**Kick-off: wheelchair-mounted arm support**

A regional equipment pool lends aids to people whose arms are too weak to lift their own forearm. It owns the units, refits them between users and repairs them in its own workshop with hand tools. It wants an arm support that carries the forearm from the wheelchair while the user makes the movements. We expect 200 a year.

**Use**
- Support adjustable from 1 kg or less up to 4.5 kg at the forearm. The user changes it alone, end to end in 10 s, and it stays put without power.
- A user who can push with only 5 N must be able to move it.
- Reach at least 380 mm from the mounting post, swing 150° sideways, and 400 mm of vertical travel at mid reach.
- The forearm must not slide back. The upper arm needs a hold that folds away.

**Safety**
- If the arm slips out, no part may exceed 2 m/s.
- It must take 100 N at the forearm at any end of travel.
- On a 1:12 ramp it must stay parked in one direction.
- Fingers must be kept out of moving gaps.

**Chair**
- The chair's bracket grips a 22 mm square upright on three sides and leaves the fourth open.
- Brackets lean by up to 4° in one direction, and users need 40 mm of height adjustment.
- Supply is the chair's 24 V battery, 30 W in steady running.
- Mass at most 7 kg. Protection IP24.

**Making**

We are a small machine shop for rehabilitation aids. We can take on no more than two injection moulds, and one fitter builds each unit alone at a bench.

**Design reasoning**

**What the arm has to carry**

The rated 4.5 kg is 44 N. With 318 mm from elbow to forearm pivot, that is 14 N m at the elbow. At full reach, 460 mm from the swivel, it is 20 N m, and about 24 N m with the arm's own weight. The hardest case is 100 N against a stop: 32 N m at the elbow.

**1. Springs carry, the user moves**

A counterweight 100 mm behind the elbow would weigh 4.5 × 318/100 = 14 kg, twice the whole mass limit. Motors at the joints would put gearing between the user and a 5 N push. Springs do neither, so one motor only sets how much they lift.

**2. An upright link and a level rod**

A telescopic column would also give the vertical travel. With 20 N m on guides 150 mm apart, though, each sees 135 N, and at a friction of 0.1 the column resists with 27 N. Pivots on rolling bearings avoid that.

The link is 430 mm long and leans 25° forward and 45° back. The rod turns 50° either way from square to the link. Reach ahead of the shoulder is 430 sin 25° + 318 = 500 mm.

**3. The rod's balance must ignore the link's lean**

A spring between link and rod would change its lift whenever the link leaned. A second bar at 25 mm radius therefore ties the elbow hub to a crank on the shoulder axle. The crank copies the rod's angle to the ground, and both springs work against the base.

**4. Two springs on one movable anchor**

- **Rod.** Balance needs a force proportional to the distance from anchor to lever. A compression spring in the base gives this through an aramid ribbon. At the top setting, 9.1 N/mm × 39 mm × 42 mm = 14.9 N m: 14 for the load, the rest for rod and cuff. The ribbon carries at most 9.1 × 77 = 0.7 kN. It bends round 21.2 mm, 26 times its thickness.
- **Link.** An extension spring fits inside the link. At 45° back and top setting it pulls 5.1 × 101 = 517 N on a 35 mm arm, 18 N m. The load asks 13.4 N m and the link, hub and rod about 4. It is not exactly proportional, so up to an estimated 2.7 N sideways remains at the cuff.

**5. Setting the lift**

Raising the anchor scales both springs together. The carriage uses 30 mm between 8 and 44 N of lift, with hard stops at 34 mm. Its highest load is at the lowest setting with the rod raised: 594 N from the link spring plus 219 N from the ribbon, 0.81 kN.

A 1.5 N m gear motor drives a Tr10x2 screw through equal gears. At 28 % efficiency it gives 2π × 1.5 × 0.28/0.002 = 1.3 kN. At 110 rpm the carriage moves 3.7 mm/s. A screw below 50 % efficiency locks itself, so no brake is needed. A profile rail guides the carriage and a double-row bearing takes the thrust.

**6. When the forearm slips out**

The springs would throw an empty arm upward. Constant damping would tire the user, so two speed limiters run nearly free and shut only when moved fast. The crank's limiter shuts at 50 mm/s. With the rod level it acts on 25 mm, which is 0.64 m/s at the cuff; with the rod fully raised only 10.8 mm is left, and the cuff reaches 1.5 m/s. The other ties link to crank and shuts at 80 mm/s on at least 25 mm. With the crank at rest that is 1.4 m/s at the elbow.

Link and crank can also turn at once, and the second limiter sees only the difference between them, so both must shut at lower speeds, to be worked out for that case; the user's quick movements will then meet them sooner. The model that follows doesn't have these lower speeds yet, and its release waits for them.

**7. Standing on a leaning bracket**

The post slides in a 22 mm sleeve at five heights, 12 mm apart. A tilt block levels the swivel by ±5°. Its M8 screw, tightened to 16 N m, clamps with 10 kN; two faces at 0.15 friction and 29 mm radius hold about 85 N m against 24. But 100 N sideways at a swivel stop, on a cuff raised 0.83 m above the tilt axis, asks 83. That is too close, so the clamp needs more radius or faces before release.

Two 6903 bearings 37.5 mm apart carry the swivel, at 24/0.0375 = 640 N each. An index plunger parks it in the middle. The ramp asks about 2 N m, or 240 N at the spindle's surface.

**8. Stops that take a shove**

One buffered post under the shoulder stops link and crank. A second, in a closed slot in the hub, stops the elbow where no finger reaches. The 8 × 10 mm rod in 42CrMo4 sees 100 N × 235 mm, 235 MPa; it yields above 650. The 8 mm square second bar buckles at 3.8 kN and sees 2.0. The 8 mm stop post takes 32 N m plus 9 from the rod spring at 33 mm radius: 1.24 kN, 17 mm beyond its foot, 420 MPa, also in 42CrMo4.

**9. Holding the arm**

The cuff tilts and swivels freely. A padded aluminium horn behind the elbow keeps the forearm from sliding back. It carries a stay with the upper-arm loop, which hangs down when not wanted.

**10. Cables and splashes**

Both harnesses rise through the hollow spindle inside a plastic liner, so they twist rather than bend. No wire enters the link. A pleated gaiter closes the open back of the base; rim and yoke have drains.

**How each family is made at 200 a year**

- Yoke, tilt block, housing and motor plate: milled 6061. Carriage, crank, elbow hub: milled 7075, where sections are thinner.
- Chassis plates (4 mm) and link plates (5 mm): laser-cut 6061, then drilled and reamed. Blocks between the chassis plates are dowelled, so alignment needs no jig.
- Spindle, and the small posts in base and link: turned 42CrMo4. Shoulder axle and pulley pins: 100Cr6, hardened and ground as needle raceways.
- Link shells: the two permitted moulds, in ABS, with draft and 2.5 mm walls. Flat base covers are routed ABS and need no tool.
- Cuff shell, switch cam and cord guard: printed PA12.
- Bought: gear motor, screw, rail, speed limiters, bearings, plunger, connectors, keypad.

**How one fitter builds and repairs it**

1. Mount, tilt block and spindle; then the swivel housing with its rim.
2. Near chassis plate with axle and rail; near link plate with its shell.
3. Drive and link spring. A strut holds this spring stretched at 5.1 × 84.5 = 430 N. With the link upright and the carriage at its top stop, its eye slips on unloaded.
4. Rod spring, shut in on two rods at 117.5 mm, as a second cartridge.
5. Crank, second bar, limiters and hub as one bench-built group; then the ribbon.
6. Far link plate, gaiter, shell and chassis plate; then the board on its hatch, plugged in outside the base.
7. Preload screw, covers, rod and cuff; last the drag screw, set so that the arm swings at 0.5 N, 200 mm from the swivel.

Repairs reverse this. The board comes out on the hatch without opening the linkage.

**Check against the brief**

| Target | Verdict |
|---|---|
| 1 kg or less to 4.5 kg | 8 N met by calculation. 44 N has no margin: each 1 % that the rod spring is soft costs 0.5 N, so it must be stiffer or the carriage rise further |
| 10 s, holds without power | Met: 30/3.7 = 8.1 s; self-locking screw |
| 5 N push | To be tested: imbalance and limiters take about 3.85 N, before other friction. The drag screw is set to 0.1 N m, which takes 0.5 N at 200 mm from the swivel and makes the sum 3.85 + 0.5 = 4.35 N. A drag of 0.3 N m would take 1.5 N there, and the sum would pass 5 N; at 0.1 N m the arm swings more readily on a slope, so it must be parked there. Ribbon, pulleys and bushes may take 0.65 N; their friction is to be worked out |
| Reach 380 mm | Met: 425 mm from the post at the least favourable swing |
| Swing 150° | Met: 180° |
| Travel 400 mm at mid reach | Met: 487 mm with the link upright |
| Forearm and upper-arm hold | Provided; comfort to be tested |
| Slip below 2 m/s | Missed: 1.5 m/s estimated for the cuff about the elbow and 1.4 m/s for the elbow; if both come at once, the cuff may pass 2 m/s. The speeds at which the limiters must shut are to be worked out, then tested |
| 100 N at any end | Rod, second bar and the stop post's shank hold by calculation; the tilt clamp must change, the post's screw and plate are to be worked out; then the whole path to be tested |
| 1:12 ramp | Met by calculation, in the parked direction: 240 N bends the 6 mm pin, 4.75 mm beyond its guide, at 54 MPa; mild steel yields at 235 |
| Fingers | To be tested with a probe |
| Bracket, 4° lean, 40 mm height | Sleeve and lean met: 22 mm, 5°. Height met by calculation: 48 mm. The post is 163 mm long, and the supply plug ends 120.5 mm above its foot. At the lowest height that leaves 120.5 − 48 − 48 = 24.5 mm above the sleeve, so the cable can turn aside over the bracket. With a post five steps, 60 mm, shorter, the arm would sit that much lower, but at the three lowest of the five heights the plug would hang 1 mm beside the sleeve, where the bracket may need the room |
| 24 V, 30 W | Met in steady running: about 25 W; starting may draw 36 W |
| 7 kg | 6.3 kg estimated; to be weighed |
| IP24 | To be tested |
| Two injection moulds | Met: one for each link shell |
| One fitter, hand tools | To be tested on the first build; the link spring needs a stretching jig, so the pool swaps it as a cartridge |

Trade-offs I accept: vertical travel falls to about 375 mm fully forward and 290 mm fully back. Levelling works about one axis only. The link spring leaves a small sideways pull.

design.py (build123d, millimetres) builds the pieces and their assembly, and ends with product, the parts list, where each made piece names the folder of its shop programs. Part 1 of 4:

FILE: design.py
"""Wheelchair-mounted dynamic arm support: a two-spring balancer whose anchor a motor raises and lowers."""
import functools
import math

from build123d import *


# Base, link and rod are drawn in side view: x forward, y up (or along the link), z toward the near cover.
# The mount is drawn upright: x across the yoke, y along the cross bar, z up from the chair's sleeve.

# ---- Axes
SHOULDER_Z = 360  # shoulder axle above the foot of the sleeve
SWIVEL_X = 40  # swivel ahead of the shoulder
LINK_L = 430  # shoulder to elbow
CUFF_PIVOT = (318, -12)  # from the elbow, along and across the rod
MOUNT_TURN, LEAN, RISE = 38, 13, 55
TILT_RANGE, SWIVEL_RANGE, LINK_BACK, LINK_FORWARD, ELBOW_RANGE = 5, 90, 45, 25, 50
CUFF_TILT, CUFF_SWIVEL = (-2, 178), (-201, 28)  # from the cuff as it hangs
STAY_HANGS, STAY_WORN = -12, -178  # from straight down: the stay as it hangs; turned up behind the upper arm

# ---- Holes and screws
LEAD = 0.4  # lead-in chamfer of seats and shaft ends
RING, PRESS, TIGHT = 0.01, 0.02, 0.03  # holes under size: for bearing rings; for dowels and small pins; for the stop pin, axles and needle cups
BOND = 0.03  # seats over size, for retaining compound
PITCH = {3: 0.5, 4: 0.7, 5: 0.8, 6: 1, 8: 1.25}
CLEAR = {3: 3.4, 4: 4.5, 5: 5.5, 6: 6.6}
CAP_HEAD = {3: (5.5, 3, 2.5), 5: (8.5, 5, 4), 6: (10, 6, 5), 8: (13, 8, 6)}  # ISO 4762: across, high, key
BUTTON_HEAD = {3: (5.7, 1.65, 2), 4: (7.6, 2.2, 2.5), 5: (9.5, 2.75, 3), 6: (10.5, 3.3, 4)}  # ISO 7380
SUNK_HEAD = {3: (6.72, 1.86, 2), 4: (8.96, 2.48, 2.5), 5: (11.2, 3.1, 3)}  # ISO 10642
BEARINGS = {  # bore, outside, width, inner ring's outside
    "6701": (12, 18, 4, 14), "F6901": (12, 24, 6, 15.8), "6001": (12, 28, 8, 17.1),
    "6903": (17, 30, 7, 21.2), "30/8": (8, 22, 11, 12.5)}
RING_FLANGE = (26.5, 1.5)  # F6901: across, thick
NEEDLE, CRANK_NEEDLE = (8, 12, 8), (12, 16, 10)  # HK0808 and HK1210: bore, outside, width
PIN_BUSH, STRUT_BUSH, ANCHOR_BUSH = (4, 5.5, 4), (6, 8, 10), (10, 12, 12)  # ISO 3547, lined with PTFE: bore, outside, length
E_CLIP = (7, 14, 0.9)  # DIN 6799: groove, outside, thick

# ---- Mount
POST, POST_EDGE, POST_AT = 18, 1.5, (-7, -34)  # square section of post and cross bar
BAR_WALL = 2  # the cross bar is a tube, the post is solid
SLEEVE, SLEEVE_WALL, SLEEVE_H = 22, 1.8, 48
SLEEVE_SCREWS = (10, 34)  # they draw the post against the sleeve's rear wall
HEIGHT_STEP, HEIGHT_HOLES = 12, 7  # the row of threads in the post, for five heights
BAR_Z, BAR_L = 172, 78  # the cross bar's axis, so high that the plugs hang above the sleeve at every height; its length
YOKE_TOP, YOKE_FRONT, YOKE_REAR, YOKE_EDGE = 206, -37, 28, 1.5
YOKE_SIDE = [(-45, 206), (46, 206), (46, 203), (25, 180, 10), (17.5, 163), (2, 163), (2, 181), (-45, 181)]
YOKE_PLAN = [(-38, 28), (-45, 21), (-45, -31), (-35, -37), (27, -37), (46, -15), (46, 28)]
YOKE_POCKET = (-29, 22.3, -30, 186)  # left, right, front, floor
YOKE_WINDOW, WINDOW_FLOOR = (-41, -33, -30, -18), 195  # recess in the left cheek
PEG_AT, PEG = (-40, -25), (6, 20)  # peg under the left cheek, half of it pressed in
LUG_WINDOW, CABLE_WELL, WELL_FLOOR = (-29, -8, -24, 1), (4, 17, -30, 2), 168
CABLE_WAY, WAY_FLOOR, CABLE_BEND = (-5, 17, -17, 6), 178, 7.5  # the well runs on under the spindle's bore; the harnesses' radius there
YOKE_BOLTS, CRUSH_D = (7, 21), 10  # along the cross bar; the sleeves that keep it from being crushed
SOCKETS, SOCKET_THREAD = [(10.5, -24), (10.5, -8)], (10, 0.75)  # M8 A-coded sockets: four poles for the supply, three for the keypad
WELL_DRAIN, DRAIN_D = (14, -16), 4
JAW_Z = YOKE_SIDE[4][1]
TILT_AT, TILT_PIN = (16.5, 197), 8  # the levelling axis
BLOCK = (-29, 22, -28, 28)  # tilt block in plan
BLOCK_Z, LUG, LUG_Z = 191, (-29, -9, -20, -4), 185
CLAMP_AT, CLAMP_D, CLAMP_COLLAR = (-12, 192), 8, (13, 11)  # tightened to 16 N m, it holds 85 N m; the rated load asks 24
STOP_R, STOP_PIN, STOP_GROOVE = 22, (8, 30), (8.4, 4)  # the swivel's stop pin and its groove
SPINDLE_D, SPINDLE_BORE, SPINDLE_COLLAR, SPINDLE_END, CLIP_GROOVE = 17, 10.1, 21, 4, (16.2, 1.1)
BUSH, BUSH_L, BUSH_MOUTH = (10, 1), 77, 9.4  # plastic tube in the spindle

# ---- Base
INSIDE, CHASSIS_T, COVER_T, COVER_EDGE = 38, 4, 4, 2  # half the room between the chassis plates; plates; covers
COVER_FOOT = [(-97.5, -145.5, 3), (-55, -148, 8), (-42, -140.5, 8), (-9, -140.5, 30), (31, -145.5, 30), (62.5, -145.5, 3)]  # x, y, corner radius
NEAR_ARCH = [(62.5, 24, 65), (-47, 74, 56), (-97.5, 56, 42)]
FAR_ARCH = [(62.5, 24, 65), (-34, 68, 40), (-78, 29, 30), (-97.5, 6, 20)]  # its crown closes the gaiter's side
CHASSIS = [(-96, -143.5, 4), (61, -143.5, 4), (61, 19, 60), (-34, 65, 40), (-77, 27, 30), (-96, 5, 20)]
CROWN_WINDOW = [(-68, 2, 5), (-17, 2, 5), (-17, 45, 5), (-38, 45, 5)]  # lightens both chassis plates, under the covers
REAR_WINDOW, HATCH_WINDOW = (-85, -16, -114, -26, 8), (-72, 4, -105, -52, 6)  # lighten near plate and hatch
COVER_SCREWS = [(-87, -135), (51, -135)]  # the third goes into the axle
RIM_T, RIM_BEND = 2.5, 2.5
RIM_FRONT, RIM_FLOOR, RIM_REAR, RIM_TOP = 59.5, -142.5, -94.5, -4  # inner faces and upper ends; the shell's tail stays 27 from the rear one
RIM_SEAM, RIM_DRAINS = (0.3, 0.3), [(-45, -25), (10, 25)]  # the line down its front, wide and deep; holes in its floor
RIM_SCREW_X, RIM_SCREW_Z, KEY_HOLE = 30, 30, 16
TIE_BAR, TIE_BAR_Y = 10, -65  # backs the rim's front and carries the harness
HATCH_EAR, HATCH_SCREWS, HATCH_EDGE, HATCH_GAP = (-48.5, -14.5, -127), [(-44, -122), (-18.5, -122)], 0.5, 0.4  # the board comes out on it
LAMP_Y, LAMP, LAMP_TAIL = -12, (10, 56, 1), 4  # indicator bar on the rim's front, and the hole for its leads
HOUSING_W, HOUSING_TOP, HOUSING_BORE, DRAG_Y = 34, -98, 26, -131
# An index plunger locks the swivel in its middle for driving. A ramp of 1:12 asks 2 N m of it, 240 N at the pin.
LOCK_Y, LOCK_THREAD, LOCK_BODY, LOCK_HEX = -115, (12, 1.5), 30, (14, 7)  # on the far side
LOCK_PIN, LOCK_TRAVEL, LOCK_KNOB = 6, 6, (23, 22)
HOUSING_SCREWS = [(x, y) for x in (29, 51) for y in (-124, -106)]
AXLE_D, SPACER_D = 12, 14
SHELL_KEY_HOLE = 12  # in both chassis plates, over the shells' lowest screws while the link is near upright
DOWEL_D, DOWEL_L, RAIL_PIN_L = 3, 8, 6  # pressed flush into the chassis plates
DOWEL_HOLES = (3.1, DOWEL_D + TIGHT)  # a pair in a block: the second locates it, the first only keeps it from turning
HOUSING_DOWELS, PLATE_DOWELS, SEAT_DOWELS = [(40, -106), (29, -135)], [(-40, -124), (3.5, -121)], (-88, -69)
GAITER_T, GAITER_W, GAITER_BEND = 0.5, 74, 1  # coated cloth over the base's open back
GAITER_FOLDS = [(-97.25, -17), (-97.25, 3), (-82, 1.5), (-91, 15), (-77, 14), (-83.5, 26), (-68, 23.5), (-75.5, 37), (-61, 34), (-68, 48), (-56.5, 46)]
GAITER_HEM, GAITER_WIRE, HEM_W, HEM_BOSS = (-34, 71), (2, 65), 58, (5, 3)  # on the link: its hem holds a wire that stands in both shells
HEM_ARC, HEM_NECK, GAITER_STRIP = 270, 14, (8, 1)
POST_R, POST_D, POST_FOOT = 33, 8, (18, 6.5)  # stop post under the shoulder
BUFFER_D, BUFFER_BORE, BUFFER_L = 12, 7.6, 29  # stretched over its post

# ---- Adjuster
ANCHOR, STROKE = 24, 34  # the cord's drum above the shoulder at mid-stroke, and its travel between the hard stops
SCREW_Z = 11  # plane of lead screw and link spring
PLATE_X, PLATE_TOP, PLATE_T, PLATE_STEP = (-48, 19), -115, 12, (-15, 6, -1)  # motor plate; its step's front, depth and far side
PLATE_SCREWS, KEEPER, KEEPER_BORE, KEEPER_R = (-6, 13), (38, 26, 2.5), 18, 14
MODULE, TEETH, BACKLASH, GEAR_W, GEAR_HUB, GEAR_NOSE = 1, 34, 0.08, 4, (16, 6), (11, 1)
MOTOR_ANGLE = 169  # the motor, seen from the lead screw
MOTOR_D, MOTOR_GEARBOX, MOTOR_CAN, MOTOR_BOSS, MOTOR_PCD = 36, 39.5, 57, (22, 2.5), 28
SHAFT_D, SHAFT_FLAT, SHAFT_L = 8, 7, 20
THREAD_D, THREAD_LEAD, THREAD_L, NUT, NUT_FLANGE, NUT_PCD = 10, 2, 60, (14, 16), (26, 4), 20  # Tr10x2
CARRIAGE_W, CARRIAGE_T, CARRIAGE_TOP = 28, 10, 13
FOOT_Y, FOOT_L, FOOT_Z = -100, 30, -3
SCREW_WINDOW, FORK_W, FORK_FLOOR = (15, 23), 4.6, -1
HOOK_Y, HOOK_PIN = 6.5, PIN_BUSH[0]  # the link spring's pin above the drum's centre
DRUM_FLAT, DRUM_END = 3, 137
CORD_PIN, CORD_PIN_LEAD, CORD_LUG = (5, 18.6), 7, 18  # holds the cord's loop, so far beyond the drum's end; its lug's reach
CORD_PIN_HEAD = (10, 1)  # the loop is buttoned over it while slack
RAIL, RAIL_PITCH, RAIL_BLOCK, BLOCK_HOLES = (12, 70, 8), 25, (27, 34.7, 13), (20, 15)  # miniature rail, size 12
BOARD, BOARD_NOTCH, BOARD_T, BOARD_CORNER = (-84, 16, -114, -41), (-14, -45.5), 1.6, 2
STANDOFF, BOARD_INSET = 10, 5
POT_AT, SWITCH_Y = (-8, -77.5), 14.5  # potentiometer; limit switches either side of mid-stroke
CAM_T, CAM_LOBE, CAM_FLAT, CAM_RAMP = 3, 10.2, 4, 45
CAM_SCREWS, CAM_FORK, WIPER_SLOT, FUNNEL = [(-5, 11.5), (5, 11.5)], (6, 14), (1.6, 4.3), (4.4, 12.4, 4)
PLUGS = {"supply": (10, -94), "keypad": (10, -78), "lamp": (10, -61), "motor": (-38, -48)}  # on the board

# ---- Balancer
# The cord is a woven aramid ribbon with a sewn loop at each end, 3.6 kN against the 0.7 that it carries; it bends round 26 times its thickness.
CORD_W, CORD_T, CORD_R, CORD_Z, CORD_HOLE = 6, 0.8, 11, 1.6, 8  # section; radius on every pulley; plane; hole in the seat
PULLEY_D, PULLEY_W, PULLEY_GROOVE = 24, 8, CORD_W + 0.4
PIN_D, PIN_SHANK, PIN_HEAD, PIN_JOURNAL, WASHER_T = 8, 7, (14, 0.8), 8.3, 1.6  # the raceway's length alone sets a pulley's end float
PIN_SHIM, PIN_FLOAT, CRANK_PIN_L = (7.05, 13, 1.5), 0.2, 22.5  # the hard ring that a pin's shoulder is pressed down on
LEVER, LEVER_ANGLE, CRANK_R = 42, -3, 25  # the crank's arms for cord and second bar
CRANK_T, CRANK_HUB, CRANK_CHEEK, CUP_SUNK = 21.2, 11, 3.2, 0.2  # thickness; hub's radius; the near cheek of its forked tail
AXLE_SHIM, THRUST_RING = (12, 18, 1), (20, 1)  # either side of the crank
BAR_T, BAR_W, BAR_EYE, BAR_PIN, BAR_PIN_L, SHIM = 8, 8, 18, 8, 20, 0.5  # the second bar buckles at 3.8 kN
BAR_OFFSET = 2  # its shank meets the upper eye this far forward, clear of the far shell's rear wall
DAMPER_AT, DAMPER_STROKE, DAMPER_L = (-31, -121), 45, 144  # its lower pin; its length between the eyes when drawn out
DAMPER_D, DAMPER_DEAD, DAMPER_ROD, DAMPER_EYE, DAMPER_NECK = 15, 27, 6, (8.1, 14, 3), 12  # the tube is so much longer than the stroke
DAMPER_NOTCH, DAMPER_FLOAT = 18, 0.7  # in the motor plate; beside the lower eye
LINK_DAMPER_AT, LINK_DAMPER_Z, LINK_DAMPER_STROKE, LINK_DAMPER_L = (25.5, 158), -13, 70, 194  # from a post in the link to the crank's pin
LINK_DAMPER_EYE, LINK_DAMPER_SLOT, SLOT_SAW, SLOT_AT = 6, 6.4, 50, (44, 14)  # its eyes' width; the slot in the crank, its cutter and centre
DAMPER_POST_FOOT, DAMPER_POST_END, DAMPER_LUG = 14, 1.5, [(18, 140, 6), (32, 150, 6), (32, 166, 6), (18, 176, 6)]
SPRING_X, IDLERS = -71.5, [(-26, 0), (-60.5, 5)]
SEAT_X, SEAT_TOP, SEAT_T, SEAT_SPIGOT, SEAT_SCREWS = (-94.5, -49.5), -8.5, 8, 3, (-80, -58)
BRACKET_T, BRACKET_SCREWS, BRACKET_FOOT = 12, (-85, -75.5), 8
BRACKET = [(-91, -8.5, 0), (-18, -8.5, 7), (-18, 7, 7), (-67.5, 14.5, 7), (-67.5, -0.5, 3), (-91, -0.5, 0)]
GUARD = [(-73.5, -8.5), (-73.5, 20, 13), (-27, 13.5), (-27, 15.5), (-75.5, 22.5, 15), (-75.5, -8.5)]  # hood over the idlers
GUARD_Z, GUARD_SIDE, GUARD_FOOT, GUARD_SCREWS = (-6, 6.8), -44, (-52, 3, -14), [(-71, -10), (-57, -10)]
TUBE_D, TUBE_WALL, TUBE_L = 45, 1.5, 124
# Valve spring wire VDSiCr, shot-peened and preset: it works between 290 and 835 MPa at the top setting.
ROD_SPRING = dict(wire=4.5, outer=41, active_coils=9, free_length=141)  # 9.3 N/mm, and 9.1 with the give of the ribbon
CAP_FLANGE, CAP_CUP, CAP_BORE = (41.6, 2.5), (31, 16), (27, 12)
KEY_ROD, KEY_ROD_R, SPRING_HELD = 5, 9.5, 117.5  # two rods key cap and shackle, and hold the spring at this length while the cord is off
KEY_WASHER = (3.2, 7, 0.5)  # ISO 7089 M3
SHACKLE, SHACKLE_FOOT, SHACKLE_PIN, SHACKLE_PIN_Y, TAKE_UP = (28, 29, 12), 10, 4, 24.5, 7  # the preload screw draws it in by 7, or lets it out by 9
# Preload and HOOK_Y keep the link's lift in step with the rod's: 2.7 N sideways at the cuff at most, at any setting.
# Valve spring wire VDSiCr, 1860 MPa: it works between 470 and 660 MPa, and has a screwed plug in each end instead of a hook.
LINK_SPRING = dict(wire=4.2, outer=28.8, active_coils=40.5, free_length=204)  # 5.1 N/mm, wound without initial tension
PLUG_THREAD, PLUG_GRIP, PLUG_NECK, PLUG_EDGE = (24, 5), 15, 22, 2  # three coils grip each plug, so far from its pin
TONGUE, TONGUE_SPAN = (12, FORK_W - 0.2), (-5, 16)  # the lower plug's stem, and its flats in the carriage's fork
PLUG_HEAD, PLUG_HEAD_SPAN, PLUG_FLATS, PLUG_RELIEF, PLUG_NOSE = 20, (-14, 9), -8, 17, (12, 60)  # the upper plug, from its eye
STRUT_BORE, STRUT_STOP, STRUT_STOP_Z = 6.5, 3, -11  # the strut keeps the spring stretched while it is off its pins, and guides the plugs
ANCHOR_POST_Y, ANCHOR_COLLAR, ANCHOR_FLOAT = 380, 14, 0.2

# ---- Link
PLATE_Z, LINK_T = 26, 5  # inner face and thickness of the link plates
LINK_FRONT = (18, 30, 20)  # the plates' front edge starts here
LINK_SHANK = [(18, 350, 20), (10.5, 385, 20), (10.5, 440.5, 10), (-10.5, 440.5, 10), (-13, 400, 20),
              (-13, 371, 4), (-26.5, 361, 3), (-26.5, 355, 3), (-13, 345, 4), (-13, 40, 20)]
TUBE, TUBE_X, TUBE_SPAN, TUBE_SCREWS = (25, 20, 3), 4.5, (62, 360), (72, 92, 170, 260, 332, 352)
ELBOW_POST_R, ELBOW_POST_ANGLE = 25, -80
SHELL_H, SHELL_WALL, SHELL_BAND = 35.5, 2.5, 10  # half thickness; wall; the upright band beside the seam
SHELL_REAR = [((-60, 58), (-55, 56)), ((-44, 73), (-39, 71)), ((-36.3, 90), (-32, 88)), ((-34.5, 115), (-30.5, 115)),
              ((-34.5, 170), (-30.5, 170)), ((-34.5, 240), (-30.5, 240)), ((-34.5, 310), (-30.5, 310)), ((-35, 355), (-30.3, 355)),
              ((-36.5, 382), (-29.3, 382)), ((-38.5, 400), (-26, 400)), ((-40, 417), (-19.5, 417)), ((-39, 450), (-2, 450))]  # at the seam, on the flat
SHELL_FRONT = [((26, 450), (16, 450)), ((30, 410), (18, 410)), ((33, 380), (20, 380)), ((38, 353), (23, 353)), ((46, 312), (28, 312)),
               ((52.5, 270), (32, 270)), ((54, 225), (32.5, 225)), ((54, 160), (32, 160)), ((54, 90), (32, 90)), ((54, 30), (33, 30)),
               ((52, 0), (33, 0))]
SHELL_SCOOP = [(-30, 424), (-14, 432), (-6, 439), (1, 441), (7.5, 436.5), (10.5, 428), (13.5, 410), (15.5, 389), (18.5, 371), (26, 359), (37, 350), (56, 341)]  # 4 clear of the socket's lug
SHELL_HUB, SHELL_TAIL, SHELL_EYE = 58.5, (-44, 73), 18  # round about the shoulder; the rear wall's end; the flat round the axle
DISC_R, DISC_GAP, DISC_RIM, DISC_EDGE, DISC_BOSS = 40.5, 12, 23, 1, (25, 34)
SHELL_SLOT = (412, 383)  # where the rear and front walls end between the discs
SHELL_SCREWS = [(-22, 358), (13, 287), (0, 26)]
SHELL_BOSS, SHELL_FLOAT = 7, 2  # the lowest screw stands in a slot, which lets the shell shrink and grow along the link
SHELL_RIBS = (120, 215, 320)

# ---- Elbow hub and rod
HUB_R, HUB_T, HUB_BORE = 35, 10, 24  # its rim is unbroken, and runs 6 from the shells' rear wall
HUB_BOSS, BUFFER_SLOT = (17, 20.5), 12.6  # spreads the bearings; the closed slot that the buffer swings in
SOCKET_T, ROD_W, ROD_T, ROD_EDGE, ROD_Y, ROD_SPAN = 8, 8, 10, 1.5, -6, (46.5, 299.5)
SOCKET = [(42, -14, 0), (58.5, -14, 2.6), (58.5, -20.5, 3.5), (71.5, -20.5, 5), (71.5, -12.5, 2.6), (83, -11.5, 0.5),
          (83, -0.5, 0.5), (70, 3.5, 2.6), (69, 7, 1), (42, 7, 0)]
NOSE_STEP = (71.5, 1.2)  # where the socket steps down to its nose, and how far
SOCKET_SCREWS, ROD_PIN, NIP = [(65, -15.5), (50, 2.5)], (56, 3), 0.15  # the rod stands this far out of its slot, for the cap to clamp
END = [(282, -14), (308, -14, 4), (313, -17.5, 5), (325.5, -17.5, 7), (325.5, -2, 7.5), (308, -0.5, 20), (282, -0.5)]
END_T, END_EDGE = 18, 3
END_SEAM, END_CREASE, SEAM_DEPTH = 311, -6, 0.3  # the seams across its tip and along its sleeve
END_SCREW, END_SAW, END_SLOT = 292, 32, (5.3, 5.1)  # the slot's cutter; its width, and its depth beyond the pin
HANGER_D, HANGER_EYE, HANGER_FLAT, HANGER_PIN, HANGER_DROP = 6, 8, 5, PIN_BUSH[0], 14
HANGER_PIN_L, HANGER_FLOAT = 14, 0.3  # the pin goes in from the far side, and turns in two bushes, at 14 MPa under the rated load

# ---- Cuff
EAR_D, EAR_L = 12, 30  # over the flanges of its two bushes
EAR_BUSH, EAR_FLANGE, EAR_WASHER = (6, 8, 6), (12, 1), (4.3, 9, 0.8)
WEB, WEB_TOP = [(0, -5), (6, -5.5), (22, -7), (22, -1.5), (6, 4), (0, 5.8)], -8  # from ear to trough
WEB_ROOT = [(0, -5.8), (6, -8.5), (22, -9), (22, 3), (6, 8.5), (0, 5.8)]  # it widens downward, and bears 12 MPa there under the rated load
SWELL_R, SWELL_OFF, SWELL_ANGLE = 33, 6.5, 190  # the wall thickens smoothly under the ear
CUFF_YAW, CUFF_PITCH, CUFF_AT = 119, 13, (5, -34, -23)  # the wrist end's centre, from the top of the ear
CUFF_R, CUFF_NECK, CUFF_L = (35, 44), 22, 96  # wrist and elbow end; the straight part; length
CUFF_WALL, CUFF_MOUTH = (5, 4), 20  # thickest at the wrist end, where it hangs
CUFF_NEAR, CUFF_FAR = [(0, 23), (20, 23), (42, 10), (84, 2), (CUFF_L, -8)], [(0, 8), (88, 8), (CUFF_L, 0)]  # the trough's upper edges
CUFF_BEAD = 1.5  # the bound edge of the wrist end
LINER_T, LINER_TOP = 3, -8
STRAP_W, WEBBING, STRAP_ARC = 20, 1.5, (-80, 152)
RIVET_D, RIVET_PITCH, RIVET_WALL, STRAP_RIVET_ANGLE = 2, 10, 2.5, 145
STRAP_PLATE = (18, 8, 1)  # clamps the webbing under each pair of rivets
FLAP_AT, FLAP_W, FLAP_T, FLAP_CUT = 22, 50, 2, 5  # each flap is the part of a cone that lies more than FLAP_CUT from the axis
FLAP_ANGLES = (110, 45)  # the middles of flap and under flap: they overlap by 52
TAPE_T, STRAP_TAPE, FLAP_TAPE, FLAP_TAPE_ANGLE = 1, (-80, 10), (46, 36), 50  # hook tape: arc under the strap; length and arc on the flap
HORN_W, HORN_T, HORN_R = 16, 4, 32  # the bar that runs round the user's elbow, and stops the forearm sliding back
HORN_ARM, HORN_BEND, HORN_LEG = 18.5, 77, 54  # from the stay's pivot to the bend; along the shell
HORN_SEAT, HORN_GROOVE = [(15, 11), (54, 11, 2), (54, -10, 6), (31, -28, 6), (15, -28)], (HORN_W + 0.8, 1.5)  # on the shell's far side, along the horn's leg
HORN_RIVETS, HORN_RIVET_D, HORN_RIVET_WALL, HORN_PAD_W = (30, 46), 4, 3, 20
STAY_AT, STAY_YAW, STAY_STUD = (161, -11, 10), -20, (4, 15)  # the stay's pivot behind the elbow points at the elbow's middle
STAY_NUT, STAY_WASHER, WAVE_T = (7, 5), (4.3, 9, 0.8), 0.5  # ISO 10511 M4; nylon washer; DIN 137 M4
STAY_W, STAY_T, STAY_LEG = 7, 2.5, 58
STAY_EYE, STAY_KNEE, STAY_ARM, STAY_BEND, STAY_R = 14, (12, -15), 22, 25, 10
LOOP_AT, LOOP_W, LOOP_SKEW = 47, 25, 10  # down the stay's leg
LOOP_ENDS = [(-31, 42), (19, 27)]  # the rear flat's ends, and the radius that starts at each
LOOP_TAB = 10  # its ends overlap on the front flat, and the outer one runs on to be gripped
PAD_W, PAD_T, PAD_ARC = 32, 6, 50
KEYPAD, KEYPAD_AT = (40, 40, 25), (0, -150)
FUSE_HOLDER, FUSE_AT = (14, 32, 12), (120, -110)  # in the battery's lead


def polar(r, angle, at=(0, 0)):
    return at[0] + r * math.cos(math.radians(angle)), at[1] + r * math.sin(math.radians(angle))


# ---- Worked out
CHASSIS_Z = INSIDE + CHASSIS_T
PLATE_FOOT = PLATE_TOP - PLATE_T
MOTOR_AT = polar(MODULE * TEETH, MOTOR_ANGLE, (0, SCREW_Z))  # x, z
RAIL_Y = ANCHOR + FOOT_Y
RAIL_SCREWS = [(0, RAIL_Y + k * RAIL_PITCH) for k in (-1, 0, 1)]
BOARD_Z = STANDOFF - INSIDE
BOARD_SCREWS = [(x, y) for x, top in ((BOARD[0] + BOARD_INSET, BOARD[3]), (BOARD[1] - BOARD_INSET, BOARD_NOTCH[1])) for y in (BOARD[2] + BOARD_INSET, top - BOARD_INSET)]
TIE_BAR_AT = (RIM_FRONT - TIE_BAR / 2, TIE_BAR_Y)
CHASSIS_SCREWS = HOUSING_SCREWS + [(x, PLATE_TOP - PLATE_T / 2) for x in PLATE_SCREWS] + [(x, SEAT_TOP - SEAT_T / 2) for x in SEAT_SCREWS] + [TIE_BAR_AT]
ELBOW_POST = polar(ELBOW_POST_R, ELBOW_POST_ANGLE, (0, LINK_L))
ANCHOR_POST = (0, ANCHOR_POST_Y)
SECOND_BAR_Z = -HUB_T - 2 * PIN_SHIM[2] - PIN_FLOAT / 2 - BAR_T
BRACKET_Z = CORD_Z + PULLEY_W / 2 + PIN_FLOAT + PIN_SHIM[2]
CRANK_Z = CORD_Z - PULLEY_W / 2 - PIN_FLOAT - PIN_SHIM[2]  # its near face
CRANK_SLOT = (SECOND_BAR_Z - SHIM - 0.1, CRANK_Z - CRANK_CHEEK)  # for the eyes of second bar and damper
DAMPER_Z = SECOND_BAR_Z + BAR_T + SHIM + 0.1 + DAMPER_EYE[2] / 2
DAMPER_SEAT = DAMPER_Z + DAMPER_EYE[2] / 2 + DAMPER_FLOAT
SPRING_TOP = SEAT_TOP - SEAT_T - SEAT_SPIGOT
CORD_PULLEY = polar(LEVER, RISE + LEVER_ANGLE)
CORD_PIN_AT = polar(CORD_PIN_LEAD, DRUM_END + 90, polar(CORD_R, DRUM_END))
ROD_SPRING_L = round(ROD_SPRING["free_length"] - math.dist(CORD_PULLEY, (0, ANCHOR)), 1)  # pressed by the distance from anchor to lever
KEY_ROD_L = SPRING_HELD + CAP_FLANGE[1] - CAP_BORE[1]
KEY_RODS = [SPRING_X + side * KEY_ROD_R for side in (1, -1)]
STRUT_L = ANCHOR_POST_Y - (ANCHOR + STROKE / 2 + HOOK_Y) - PLUG_NECK + STRUT_STOP_Z - STRUT_STOP / 2  # it meets its stop where the pins are nearest
LINK_SPRING_L = round(math.dist((0, ANCHOR + HOOK_Y), polar(ANCHOR_POST_Y, 90 + LEAN)) - 2 * PLUG_NECK, 2)
ANCHOR_EYE = [SCREW_Z + side * (ANCHOR_BUSH[2] / 2 + ANCHOR_FLOAT) for side in (-1, 1)]  # between spacer and collar
DAMPER_POST_SEAT = LINK_DAMPER_Z - LINK_DAMPER_SLOT / 2 + PLATE_Z
LINK_BEARING_Z = PLATE_Z + LINK_T + RING_FLANGE[1]  # its outer face
AXLE_SPACERS = {"outer": INSIDE - LINK_BEARING_Z, "pulley": round(CORD_Z - PULLEY_W / 2 - CRANK_Z - PIN_FLOAT, 1),
                "guide": round(LINK_BEARING_Z - BEARINGS["F6901"][2] - CORD_Z - PULLEY_W / 2, 1), "elbow": PLATE_Z - HUB_T,
                "hub": HUB_T + HUB_BOSS[1] - 2 * BEARINGS["6001"][2]}
NEAR_DOWELS = HOUSING_DOWELS + PLATE_DOWELS + [(x, SEAT_TOP - SEAT_T / 2) for x in SEAT_DOWELS]
RAIL_PINS = [((RAIL[0] + DOWEL_D) / 2, RAIL_Y + side * RAIL_PITCH) for side in (1, -1)]  # the rail is laid against them
CUFF_BORE = [r - wall for r, wall in zip(CUFF_R, CUFF_WALL)]
CUFF_SLOPE = math.degrees(math.atan2(CUFF_BORE[1] - CUFF_BORE[0], CUFF_L - CUFF_NECK))
TROUGH = Location(CUFF_AT, (0, CUFF_PITCH, 0))  # x along the forearm, toward the user's elbow
STAY_PIVOT = Location((TROUGH * Pos(STAY_AT)).position, (0, 0, STAY_YAW)) * Rot(0, 90, 0)  # the stay's front face: x points down, z away from the elbow
HORN_EYE = STAY_PIVOT * Location(Plane((0, 0, -STAY_WASHER[2]), (0, -1, 0), (0, 0, -1)))  # the horn's outer face at that pivot: x runs along it, y up
RIVETS = (-RIVET_PITCH / 2, RIVET_PITCH / 2)
STRAP_RIVETS = [STRAP_W / 2 + x for x in RIVETS]
LOOP_FLAT = LOOP_ENDS[1][0] - LOOP_ENDS[0][0]
LOOP_TAPER = 2 * math.degrees(math.atan2(LOOP_ENDS[0][1] - LOOP_ENDS[1][1], LOOP_FLAT))  # between its two flats
LOOP_LAP = (WEBBING + TAPE_T) / (1 + math.cos(math.radians(LOOP_TAPER)))  # the narrow end's radius grows by this, to pass over the other end
FLAP_TAPE_R = CUFF_BORE[0] + (FLAP_AT + FLAP_W / 2 - CUFF_NECK) * math.tan(math.radians(CUFF_SLOPE)) - FLAP_T
HANGER_SWING = [angle - 90 - RISE for angle in CUFF_TILT]  # its two ends, seen from the rod

HIGH, LOW = (Align.CENTER, Align.CENTER, Align.MIN), (Align.CENTER, Align.CENTER, Align.MAX)
CUT = Mode.SUBTRACT


# ---------------------------------------------------------------- features
def on(point, normal):
    """A place on a face: z points out of the metal."""
    return Location(Plane(point, z_dir=normal))


def span(x, y, z, mode=Mode.ADD):
    """A box between two values on each axis."""
    with Locations((min(x), min(y), min(z))):
        Box(*(abs(b - a) for a, b in (x, y, z)), align=Align.MIN, mode=mode)


def hole(d, depth):
    Cylinder(d / 2, depth, align=LOW, mode=CUT)


def sink(d, top):
    Cone(d / 2, top / 2, (top - d) / 2, align=LOW, mode=CUT)


def seat(d, depth):
    """A reamed or bored hole with its lead-in."""
    hole(d, depth)
    sink(d, d + 2 * LEAD)


def tapped(m, depth, blind=True):
    hole(m, depth)
    if blind:
        hole(round(m - PITCH[m] + 0.01, 1), depth + 3 * PITCH[m])


def sunk(m, depth):
    hole(CLEAR[m], depth)
    sink(CLEAR[m], SUNK_HEAD[m][0])


def dowel_hole(d):
    seat(d, DOWEL_L - CHASSIS_T + 1)


def outline(corners, plane=Plane.XY):
    """A polygon whose corners (x, y, radius) are rounded."""
    with BuildSketch() as flat:
        with BuildLine():
            Polyline([c[:2] for c in corners], close=True)
        make_face()
        for x, y, *radius in corners:
            if radius and radius[0]:
                fillet(flat.vertices().sort_by_distance((x, y, 0))[0], radius[0])
    return plane * flat.sketch


def window(x0, x1, y0, y1, radius, z):
    return outline([(x0, y0, radius), (x1, y0, radius), (x1, y1, radius), (x0, y1, radius)], Plane.XY.offset(z))


def turned(profile):
    """Half a section, (radius, z), ready to revolve."""
    return outline(profile, Plane.XZ)


def stop_face(angle, side, *radii):
    """Points of a face that meets a buffer lying at that angle from the axis."""
    return [polar(BUFFER_D / 2, angle + 90 * side, polar(r, angle)) for r in radii]


def inset(points, by):
    """A run of points moved to its right."""
    moved = []
    for i, (x, y) in enumerate(points):
        ways = [(Vector(b) - Vector(a)).normalized() for a, b in zip(points[max(i - 1, 0):i + 1], points[max(i - 1, 0) + 1:i + 2])]
        way = sum(ways, Vector()).normalized()
        moved.append((x + by * way.Y, y - by * way.X))
    return moved


# ---------------------------------------------------------------- mount
def square_tube(size, wall, radius):
    with BuildSketch() as section:
        RectangleRounded(size, size, radius)
        Rectangle(size - 2 * wall, size - 2 * wall, mode=CUT)
    return section.sketch


def make_chair_sleeve():
    with BuildPart() as sleeve:
        extrude(square_tube(SLEEVE, SLEEVE_WALL, SLEEVE_WALL), SLEEVE_H)
        with Locations(*[on((0, SLEEVE / 2, z), (0, 1, 0)) for z in SLEEVE_SCREWS]):
            hole(CLEAR[6], SLEEVE_WALL)
    return sleeve.part


def make_post():
    with BuildPart() as post:
        with BuildSketch():
            RectangleRounded(POST, POST, POST_EDGE)
        extrude(amount=BAR_Z - POST / 2)
        with Locations(*[on((0, POST / 2, z), (0, 1, 0)) for z in [SLEEVE_SCREWS[0] + k * HEIGHT_STEP for k in range(HEIGHT_HOLES)]]):
            tapped(6, 10)
    return post.part


def make_cross_bar():
    """Along z from its front end, which is flush with the post."""
    with BuildPart() as bar:
        extrude(square_tube(POST, BAR_WALL, POST_EDGE), BAR_L)
        with Locations(*[on((-POST / 2, 0, y - POST_AT[1] + POST / 2), (-1, 0, 0)) for y in YOKE_BOLTS]):
            hole(CLEAR[6], POST)
            hole(CRUSH_D + 0.1, BAR_WALL)
    return bar.part


def make_crush_sleeve():
    with BuildPart() as sleeve:
        Cylinder(CRUSH_D / 2, POST - BAR_WALL, align=LOW)
        Hole(CLEAR[6] / 2)
    return sleeve.part


def make_yoke():
    left, right, front, floor = YOKE_POCKET
    cheek = YOKE_SIDE[0][0]
    arm = Vector(CLAMP_AT) - Vector(TILT_AT)
    swing = TILT_RANGE - math.degrees(0.2 / arm.length)
    with BuildPart() as yoke:
        extrude(outline(YOKE_SIDE, Plane.XZ.offset(-YOKE_REAR)), YOKE_REAR - YOKE_FRONT, dir=(0, -1, 0))
        extrude(outline(YOKE_PLAN), YOKE_TOP, dir=(0, 0, 1), mode=Mode.INTERSECT)
        extrude(window(left, right, front, YOKE_REAR + 10, 4.5, floor), YOKE_TOP, mode=CUT)
        chamfer(yoke.edges().group_by(Axis.Z)[-1], YOKE_EDGE)
        extrude(window(*YOKE_WINDOW, 3.5, WINDOW_FLOOR), YOKE_TOP, mode=CUT)
        extrude(window(*LUG_WINDOW, 3.5, JAW_Z), YOKE_TOP, mode=CUT)
        extrude(window(*CABLE_WELL, 4.5, WELL_FLOOR), YOKE_TOP, mode=CUT)
        extrude(window(*CABLE_WAY, 4.5, WAY_FLOOR), YOKE_TOP, mode=CUT)
        with BuildSketch(Plane.YZ.offset(cheek)):  # the slot's ends stop the tilt
            with BuildLine() as path:
                CenterArc(TILT_AT, arm.length, math.degrees(math.atan2(arm.Y, arm.X)) - swing, 2 * swing)
            SlotArc(path.edge(), CLAMP_D + 0.4)
        extrude(amount=left - cheek, mode=CUT)
        with Locations(on((cheek, *TILT_AT), (-1, 0, 0))):
            seat(TILT_PIN - PRESS, YOKE_SIDE[1][0] - cheek)
        with Locations(*[on((POST_AT[0] + POST / 2, y, BAR_Z), (-1, 0, 0)) for y in YOKE_BOLTS]):
            tapped(6, 12)
        with Locations(on((*PEG_AT, YOKE_SIDE[-1][1]), (0, 0, -1))):
            seat(PEG[0] - PRESS, PEG[1] / 2 + 0.5)
        with Locations(*[on((x, y, JAW_Z), (0, 0, -1)) for x, y in SOCKETS]):
            hole(SOCKET_THREAD[0], WELL_FLOOR - JAW_Z)
        with Locations(on((*WELL_DRAIN, JAW_Z), (0, 0, -1))):
            hole(DRAIN_D, WELL_FLOOR - JAW_Z)
    return yoke.part


def make_tilt_block():
    width, depth = STOP_GROOVE
    slack = math.degrees((width - STOP_PIN[0]) / 2 / STOP_R)
    with BuildPart() as block:
        extrude(window(*BLOCK, 5, BLOCK_Z), YOKE_TOP - BLOCK_Z)
        extrude(window(*LUG, 2, LUG_Z), BLOCK_Z - LUG_Z)
        with BuildSketch(Plane.XY.offset(YOKE_TOP)):
            with BuildLine() as path:
                CenterArc((0, 0), STOP_R, 180 - SWIVEL_RANGE + slack, 2 * (SWIVEL_RANGE - slack))
            SlotArc(path.edge(), width)
        extrude(amount=-depth, mode=CUT)
        with Locations((0, 0, YOKE_TOP)):
            seat(SPINDLE_D, YOKE_TOP - BLOCK_Z)
        with Locations(on((BLOCK[0], *TILT_AT), (-1, 0, 0))):
            seat(TILT_PIN + 0.03, BLOCK[1] - BLOCK[0])
        with Locations(on((LUG[0], *CLAMP_AT), (-1, 0, 0))):
            tapped(CLAMP_D, 13)
    return block.part


def make_clamp_collar():
    """Lengthens the clamp screw, so that it keeps its tension."""
    with BuildPart() as collar:
        Cylinder(CLAMP_COLLAR[0] / 2, CLAMP_COLLAR[1], align=HIGH)
        Hole(CLAMP_D / 2 + 0.2)
    return collar.part


def spindle_profile():
    """From the top of the tilt block."""
    r, collar, (groove, wide) = SPINDLE_D / 2 - 0.01, SHOULDER_Z + RIM_FLOOR - YOKE_TOP, CLIP_GROOVE
    foot, clip, bore = BLOCK_Z - YOKE_TOP, SHOULDER_Z + HOUSING_TOP - YOKE_TOP, SPINDLE_BORE / 2
    top, pressed = clip + SPINDLE_END, SPINDLE_D / 2 + 0.025
    return [(bore + LEAD, foot), (pressed - LEAD, foot), (pressed, foot + LEAD), (pressed, 0), (SPINDLE_COLLAR / 2, 0), (SPINDLE_COLLAR / 2, collar),
            (r, collar), (r, clip), (groove / 2, clip), (groove / 2, clip + wide), (r, clip + wide), (r, top - LEAD), (r - LEAD, top),
            (bore + LEAD, top), (bore, top - LEAD), (bore, foot + LEAD)]


def make_spindle():
    with BuildPart() as spindle:
        revolve(turned(spindle_profile()), Axis.Z)
        with Locations(on((SPINDLE_D / 2, 0, SHOULDER_Z + LOCK_Y - YOKE_TOP), (1, 0, 0))):
            hole(LOCK_PIN + 0.1, SPINDLE_D / 2)  # for the swivel lock
    return spindle.part


def make_cable_bush():
    """Lines the spindle's bore, and stands a little proud at both ends."""
    with BuildPart() as bush:
        Cylinder(BUSH[0] / 2, BUSH_L, align=HIGH)
        Hole(BUSH[0] / 2 - BUSH[1])
        with Locations(on((0, 0, 0), (0, 0, -1)), on((0, 0, BUSH_L), (0, 0, 1))):
            sink(BUSH[0] - 2 * BUSH[1], BUSH_MOUTH)
    return bush.part


# ---------------------------------------------------------------- base
def make_swivel_housing():
    _, outside, width, _ = BEARINGS["6903"]
    with BuildPart() as housing:
        span((SWIVEL_X - HOUSING_W / 2, SWIVEL_X + HOUSING_W / 2), (RIM_FLOOR, HOUSING_TOP), (-INSIDE, INSIDE))
        with Locations(on((SWIVEL_X, HOUSING_TOP, 0), (0, 1, 0)), on((SWIVEL_X, RIM_FLOOR, 0), (0, -1, 0))):
            seat(outside - RING, width)
            hole(HOUSING_BORE, HOUSING_TOP - RIM_FLOOR)
        with Locations(on((SWIVEL_X, RIM_FLOOR, STOP_R), (0, -1, 0))):
            seat(STOP_PIN[0] - TIGHT, STOP_PIN[1] / 2 + 0.5)  # the pin is pressed home
        with Locations(*[on((RIM_SCREW_X, RIM_FLOOR, side * RIM_SCREW_Z), (0, -1, 0)) for side in (1, -1)]):
            tapped(3, 7)
        for side in (1, -1):
            with Locations(*[on((x, y, side * INSIDE), (0, 0, side)) for x, y in HOUSING_SCREWS]):
                tapped(4, 10)
            with Locations(on((*COVER_SCREWS[1], side * INSIDE), (0, 0, side))):
                hole(CLEAR[3], 2)  # room for the cover screw's tip
        with Locations(on((SWIVEL_X, DRAG_Y, -INSIDE), (0, 0, -1))):
            tapped(5, INSIDE, blind=False)
        with Locations(on((SWIVEL_X, LOCK_Y, -INSIDE), (0, 0, -1))):
            hole(LOCK_THREAD[0], INSIDE)
        for (x, y), d in zip(HOUSING_DOWELS, DOWEL_HOLES):
            with Locations(on((x, y, INSIDE), (0, 0, 1))):
                dowel_hole(d)
        with Locations(on((*HOUSING_DOWELS[1], -INSIDE), (0, 0, -1))):
            dowel_hole(DOWEL_HOLES[1])
    return housing.part


def chassis_plate(side):
    """From its inner face outward, with the holes that both plates have."""
    with BuildPart() as plate:
        extrude(outline(CHASSIS), CHASSIS_T, dir=(0, 0, side))
        extrude(outline(CROWN_WINDOW), CHASSIS_T, dir=(0, 0, side), mode=CUT)
        with Locations(*[on((x, y, side * CHASSIS_T), (0, 0, side)) for x, y in CHASSIS_SCREWS]):
            sunk(4, CHASSIS_T)
        with Locations(*[on((x, y, side * CHASSIS_T), (0, 0, side)) for x, y in COVER_SCREWS]):
            tapped(3, CHASSIS_T, blind=False)
        with Locations(on((0, 0, 0), (0, 0, -side))):
            seat(AXLE_D - TIGHT * side, CHASSIS_T)  # pressed flush into the near plate, a slip fit in the far one
        with Locations(*[on((x, y, 0), (0, 0, -side)) for x, y in (NEAR_DOWELS + RAIL_PINS if side > 0 else HOUSING_DOWELS[1:])]):
            seat(DOWEL_D - PRESS, CHASSIS_T)
        with Locations(polar(SHELL_SCREWS[2][1], 90 + LEAN / 2)):
            Hole(SHELL_KEY_HOLE / 2)
    return plate.part


def make_near_chassis():
    with BuildPart() as plate:
        add(chassis_plate(1))
        extrude(window(*REAR_WINDOW, 0), CHASSIS_T, dir=(0, 0, 1), mode=CUT)
        with Locations(*[(x, y, CHASSIS_T) for x, y in RAIL_SCREWS]):
            tapped(3, CHASSIS_T, blind=False)
    return plate.part


def board_corners(by=0):
    """The board's outline, grown by so much; it is notched for the stop post."""
    (x0, x1, y0, y1), (x, y) = BOARD, BOARD_NOTCH
    return [(*p, BOARD_CORNER) for p in [(x1 + by, y0 - by), (x1 + by, y + by), (x + by, y + by), (x + by, y1 + by), (x0 - by, y1 + by), (x0 - by, y0 - by)]]


def hatch_outline(by):
    left, right, foot = HATCH_EAR
    ear = [(left - by, BOARD[2] - by), (left - by, foot - by), (right + by, foot - by), (right + by, BOARD[2] - by)]
    return outline(board_corners(by) + [(*p, BOARD_CORNER) for p in ear])


def make_hatch():
    """Carries the board, and is screwed to the motor plate by its ear."""
    with BuildPart() as hatch:
        extrude(hatch_outline(HATCH_EDGE), CHASSIS_T, dir=(0, 0, -1))
        extrude(window(*HATCH_WINDOW, 0), CHASSIS_T, dir=(0, 0, -1), mode=CUT)
        with Locations(*[on((x, y, -CHASSIS_T), (0, 0, -1)) for x, y in BOARD_SCREWS + HATCH_SCREWS]):
            sunk(3, CHASSIS_T)
    return hatch.part


def make_tie_bar():
    with BuildPart() as bar:
        Box(TIE_BAR, TIE_BAR, 2 * INSIDE)
        with Locations(*[on((0, 0, side * INSIDE), (0, 0, side)) for side in (1, -1)]):
            tapped(4, 10)
        with Locations(on((-TIE_BAR / 2, 0, CLIP_SCREW), (-1, 0, 0))):
            tapped(4, TIE_BAR, blind=False)
    return bar.part


def make_far_chassis():
    with BuildPart() as plate:
        add(chassis_plate(-1))
        extrude(hatch_outline(HATCH_EDGE + HATCH_GAP), CHASSIS_T, dir=(0, 0, -1), mode=CUT)
        with Locations(on((0, -POST_R, -CHASSIS_T), (0, 0, -1))):
            sunk(5, CHASSIS_T)
        with Locations((SWIVEL_X, DRAG_Y)):
            hole(CLEAR[6], CHASSIS_T)  # for the drag screw's key
        with Locations((SWIVEL_X, LOCK_Y)):
            hole(LOCK_THREAD[0] + 0.5, CHASSIS_T)
    return plate.part


def cover(arch, side):
    with BuildPart() as panel:
        extrude(outline(COVER_FOOT + arch), COVER_T, dir=(0, 0, side))
        fillet(panel.faces().sort_by(Axis.Z)[-1 if side > 0 else 0].edges(), COVER_EDGE)
        with Locations((0, 0), *COVER_SCREWS):
            Hole(CLEAR[3] / 2)
    return panel.part


def make_near_cover():
    return cover(NEAR_ARCH, 1)


def make_far_cover():
    with BuildPart() as panel:
        add(cover(FAR_ARCH, -1))
        with Locations((SWIVEL_X, DRAG_Y)):
            Hole(CLEAR[3] / 2)  # for the drag screw's key
        with Locations((SWIVEL_X, LOCK_Y)):
            Hole(LOCK_KNOB[0] / 2 + 0.5)  # passes over the swivel lock's knob
    return panel.part

def make_rim():
    """One strip, bent hot: down the front, under the floor, up the rear."""
    inner = [(RIM_FRONT, RIM_TOP, 0), (RIM_FRONT, RIM_FLOOR, RIM_BEND), (RIM_REAR, RIM_FLOOR, RIM_BEND), (RIM_REAR, RIM_TOP, 0)]
    r, (wide, deep) = RIM_BEND + RIM_T, RIM_SEAM
    outer = [(RIM_REAR - RIM_T, RIM_TOP, 0), (RIM_REAR - RIM_T, RIM_FLOOR - RIM_T, r), (RIM_FRONT + RIM_T, RIM_FLOOR - RIM_T, r), (RIM_FRONT + RIM_T, RIM_TOP, 0)]
    with BuildPart() as rim:
        extrude(outline(inner + outer), INSIDE, both=True)
        for d, x, z in rim_floor_holes():
            with Locations(on((x, RIM_FLOOR, z), (0, 1, 0))):
                hole(d, RIM_T)
        with Locations(*[on((RIM_REAR, SEAT_TOP - SEAT_T / 2, side * RIM_SCREW_Z), (1, 0, 0)) for side in (1, -1)]):
            hole(CLEAR[3], RIM_T)
        with Locations(on((RIM_FRONT, LAMP_Y - LAMP_TAIL / 2, 0), (-1, 0, 0))):
            hole(LAMP_TAIL, RIM_T)
        span((RIM_FRONT + RIM_T - deep, RIM_FRONT + RIM_T), (RIM_FLOOR + RIM_BEND, LAMP_Y - LAMP[0] / 2), (-wide / 2, wide / 2), CUT)
    return rim.part


def rim_floor_holes():
    """Diameter, x and z: spindle, stop pin, key for the preload screw, two screws, drains."""
    return [(SPINDLE_COLLAR + 2, SWIVEL_X, 0), (STOP_PIN[0] + 1, SWIVEL_X, STOP_R), (KEY_HOLE, SPRING_X, CORD_Z),
            (CLEAR[3], RIM_SCREW_X, RIM_SCREW_Z), (CLEAR[3], RIM_SCREW_X, -RIM_SCREW_Z), *[(DRAIN_D, x, z) for x, z in RIM_DRAINS]]


def gaiter_hem():
    """The wire's centre, seen from the base, and the cloth's mean radius round it."""
    return polar(math.hypot(*GAITER_HEM), math.degrees(math.atan2(GAITER_HEM[1], GAITER_HEM[0])) + LEAN), (GAITER_WIRE[0] + GAITER_T) / 2


def gaiter_path():
    """The middle of the cloth: its folds, then the point where it meets the wire."""
    (centre, r), (x, y) = gaiter_hem(), GAITER_FOLDS[-1]
    heading = math.degrees(math.atan2(centre[1] - y, centre[0] - x) + math.asin(r / math.dist(centre, (x, y))))
    return GAITER_FOLDS + [polar(r, heading + 90, centre)], heading


def make_gaiter():
    """Pleated, and long enough for the link's forward stop; it sheds water over the rim and keeps fingers out."""
    (path, heading), (centre, r) = gaiter_path(), gaiter_hem()
    with BuildPart() as gaiter:
        with BuildSketch():
            with BuildLine() as middle:
                FilletPolyline(path, radius=GAITER_BEND + GAITER_T / 2)
                CenterArc(centre, r, heading + 90, -HEM_ARC)
            trace(middle.edges(), GAITER_T)
        extrude(amount=GAITER_W / 2, both=True)
        with Locations(Location(path[-1], heading)):
            for side in (1, -1):
                span((-HEM_NECK, HEM_NECK), (-2 * r - 1, 1), (side * HEM_W / 2, side * GAITER_W), CUT)  # narrower inside the shells
        with Locations(*[on((RIM_REAR - RIM_T, SEAT_TOP - SEAT_T / 2, side * RIM_SCREW_Z), (1, 0, 0)) for side in (1, -1)]):
            hole(CLEAR[3], 2 * GAITER_T)
    return gaiter.part


def make_gaiter_strip():
    """Clamps the gaiter's foot to the rim."""
    wide, thick = GAITER_STRIP
    with BuildPart() as strip:
        extrude(window(-GAITER_W / 2, GAITER_W / 2, -wide / 2, wide / 2, 2, 0), thick)
        with Locations((RIM_SCREW_Z, 0), (-RIM_SCREW_Z, 0)):
            Hole(CLEAR[3] / 2)
    return strip.part


def make_gaiter_wire():
    with BuildPart() as wire:
        Cylinder(GAITER_WIRE[0] / 2, GAITER_WIRE[1])
    return wire.part


def make_shoulder_axle():
    """Hardened and ground, h6: the crank's needles run on it."""
    with BuildPart() as axle:
        Cylinder(AXLE_D / 2, 2 * CHASSIS_Z)
        chamfer(axle.edges().filter_by(GeomType.CIRCLE), LEAD)
        with Locations(*[on((0, 0, side * CHASSIS_Z), (0, 0, side)) for side in (1, -1)]):
            tapped(3, 6)
    return axle.part


def make_elbow_axle():
    with BuildPart() as axle:
        Cylinder(AXLE_D / 2, 2 * (PLATE_Z + LINK_T))
        chamfer(axle.edges().filter_by(GeomType.CIRCLE), LEAD)
    return axle.part


def spacer(length):
    with BuildPart() as ring:
        Cylinder(SPACER_D / 2, length, align=HIGH)
        Hole(AXLE_D / 2 + 0.05)
    return ring.part


def make_axle_spacer():
    return spacer(AXLE_SPACERS["outer"])


def make_pulley_spacer():
    """The crank runs against its flange."""
    with BuildPart() as ring:
        add(spacer(AXLE_SPACERS["pulley"]))
        Cylinder(THRUST_RING[0] / 2, THRUST_RING[1], align=HIGH)
        Hole(AXLE_D / 2 + 0.05)
    return ring.part


def make_guide_sleeve():
    return spacer(AXLE_SPACERS["guide"])


def make_elbow_spacer():
    return spacer(AXLE_SPACERS["elbow"])


def make_hub_spacer():
    return spacer(AXLE_SPACERS["hub"])


def stop_post_profile():
    r, (foot, high) = POST_D / 2, POST_FOOT
    top = high + BUFFER_L
    return [(0, 0), (foot / 2, 0), (foot / 2, high), (r, high), (r, top - LEAD), (r - LEAD, top), (0, top)]


def make_stop_post():
    with BuildPart() as post:
        revolve(turned(stop_post_profile()), Axis.Z)
        with Locations(on((0, 0, 0), (0, 0, -1))):
            tapped(5, 8)
    return post.part


def make_buffer():
    with BuildPart() as buffer:
        Cylinder(BUFFER_D / 2, BUFFER_L, align=HIGH)
        Hole(BUFFER_BORE / 2)
    return buffer.part


# ---------------------------------------------------------------- adjuster
def motor_screws():
    return [polar(MOTOR_PCD / 2, 45 + 90 * k, MOTOR_AT) for k in range(4)]


def make_motor_plate():
    _, outside, width, _ = BEARINGS["30/8"]
    step, drop, side_wall = PLATE_STEP
    left, right = (DAMPER_AT[0] + side * DAMPER_NOTCH / 2 for side in (-1, 1))
    with BuildPart() as plate:
        span(PLATE_X, (PLATE_FOOT, PLATE_TOP), (-INSIDE, INSIDE))
        extrude(outline([(-60, side_wall), (step, side_wall, 6.5), (step, 50), (-60, 50)], Plane.XZ.offset(-PLATE_TOP)), drop, dir=(0, -1, 0), mode=CUT)
        extrude(outline([(left, -50), (left, DAMPER_SEAT, 2.6), (right, DAMPER_SEAT, 2.6), (right, -50)], Plane.XZ.offset(-PLATE_TOP)), PLATE_T, dir=(0, -1, 0), mode=CUT)
        with Locations(on((*DAMPER_AT, DAMPER_SEAT), (0, 0, -1))):
            tapped(5, 7)
        for (x, y), d in zip(PLATE_DOWELS, DOWEL_HOLES):
            with Locations(on((x, y, INSIDE), (0, 0, 1))):
                dowel_hole(d)
        with Locations(on((0, PLATE_FOOT, SCREW_Z), (0, -1, 0))):
            seat(outside - RING, width)
            hole(outside - 4, PLATE_T)
        with Locations(*[on((0, PLATE_FOOT, SCREW_Z + side * KEEPER_R), (0, -1, 0)) for side in (1, -1)]):
            tapped(4, PLATE_T, blind=False)
        with Locations(on((MOTOR_AT[0], PLATE_TOP - drop, MOTOR_AT[1]), (0, 1, 0))):
            seat(MOTOR_BOSS[0] + 0.1, MOTOR_BOSS[1] + 0.3)
            hole(GEAR_NOSE[0] + 2, PLATE_T)
        with Locations(*[on((x, PLATE_FOOT, z), (0, -1, 0)) for x, z in motor_screws()]):
            sunk(3, PLATE_T - drop)
        with Locations(*[on((x, PLATE_TOP - PLATE_T / 2, side * INSIDE), (0, 0, side)) for x in PLATE_SCREWS for side in (1, -1)]):
            tapped(4, 10)
        with Locations(*[on((x, y, -INSIDE), (0, 0, -1)) for x, y in HATCH_SCREWS]):
            tapped(3, 6)
    return plate.part


def make_keeper():
    """Holds the thrust bearing's outer ring in its seat."""
    long, wide, thick = KEEPER
    with BuildPart() as keeper:
        with BuildSketch():
            SlotOverall(long, wide, rotation=90)
        extrude(amount=thick)
        Hole(KEEPER_BORE / 2)
        with Locations((0, KEEPER_R), (0, -KEEPER_R)):
            Hole(CLEAR[4] / 2)
    return keeper.part


def gear_teeth():
    pitch = MODULE * TEETH / 2
    base, root, tip = pitch * math.cos(math.radians(20)), pitch - 1.25 * MODULE, pitch + MODULE

    def half(r):  # half a tooth's angle at this radius
        involute = lambda a: math.tan(a) - a
        return math.degrees((math.pi * MODULE / 2 - BACKLASH) / (2 * pitch) + involute(math.radians(20)) - involute(math.acos(min(base / r, 1))))

    with BuildSketch() as teeth:
        with BuildLine():
            for k in range(TEETH):
                a, b = 360 * k / TEETH, 360 * (k + 1) / TEETH
                ThreePointArc([polar(r, a - half(r)) for r in (root, pitch, tip)])
                Line(polar(tip, a - half(tip)), polar(tip, a + half(tip)))
                ThreePointArc([polar(r, a + half(r)) for r in (tip, pitch, root)])
                Line(polar(root, a + half(root)), polar(root, b - half(root)))
        make_face()
    return teeth.sketch


def make_gear():
    (hub, hub_l), (nose, nose_l) = GEAR_HUB, GEAR_NOSE
    with BuildPart() as gear:
        extrude(gear_teeth(), GEAR_W)
        Cylinder(hub / 2, GEAR_W + hub_l, align=HIGH)
        Cylinder(nose / 2, GEAR_W + hub_l + nose_l, align=HIGH)
        with Locations((0, 0, GEAR_W + hub_l + nose_l)):
            seat(SHAFT_D + 0.02, GEAR_W + hub_l + nose_l)
        with Locations(on((hub / 2, 0, GEAR_W + hub_l / 2), (1, 0, 0))):
            tapped(4, hub / 2, blind=False)
    return gear.part


def block_screws():
    return [(a * BLOCK_HOLES[0] / 2, FOOT_Y + b * BLOCK_HOLES[1] / 2) for a in (-1, 1) for b in (-1, 1)]
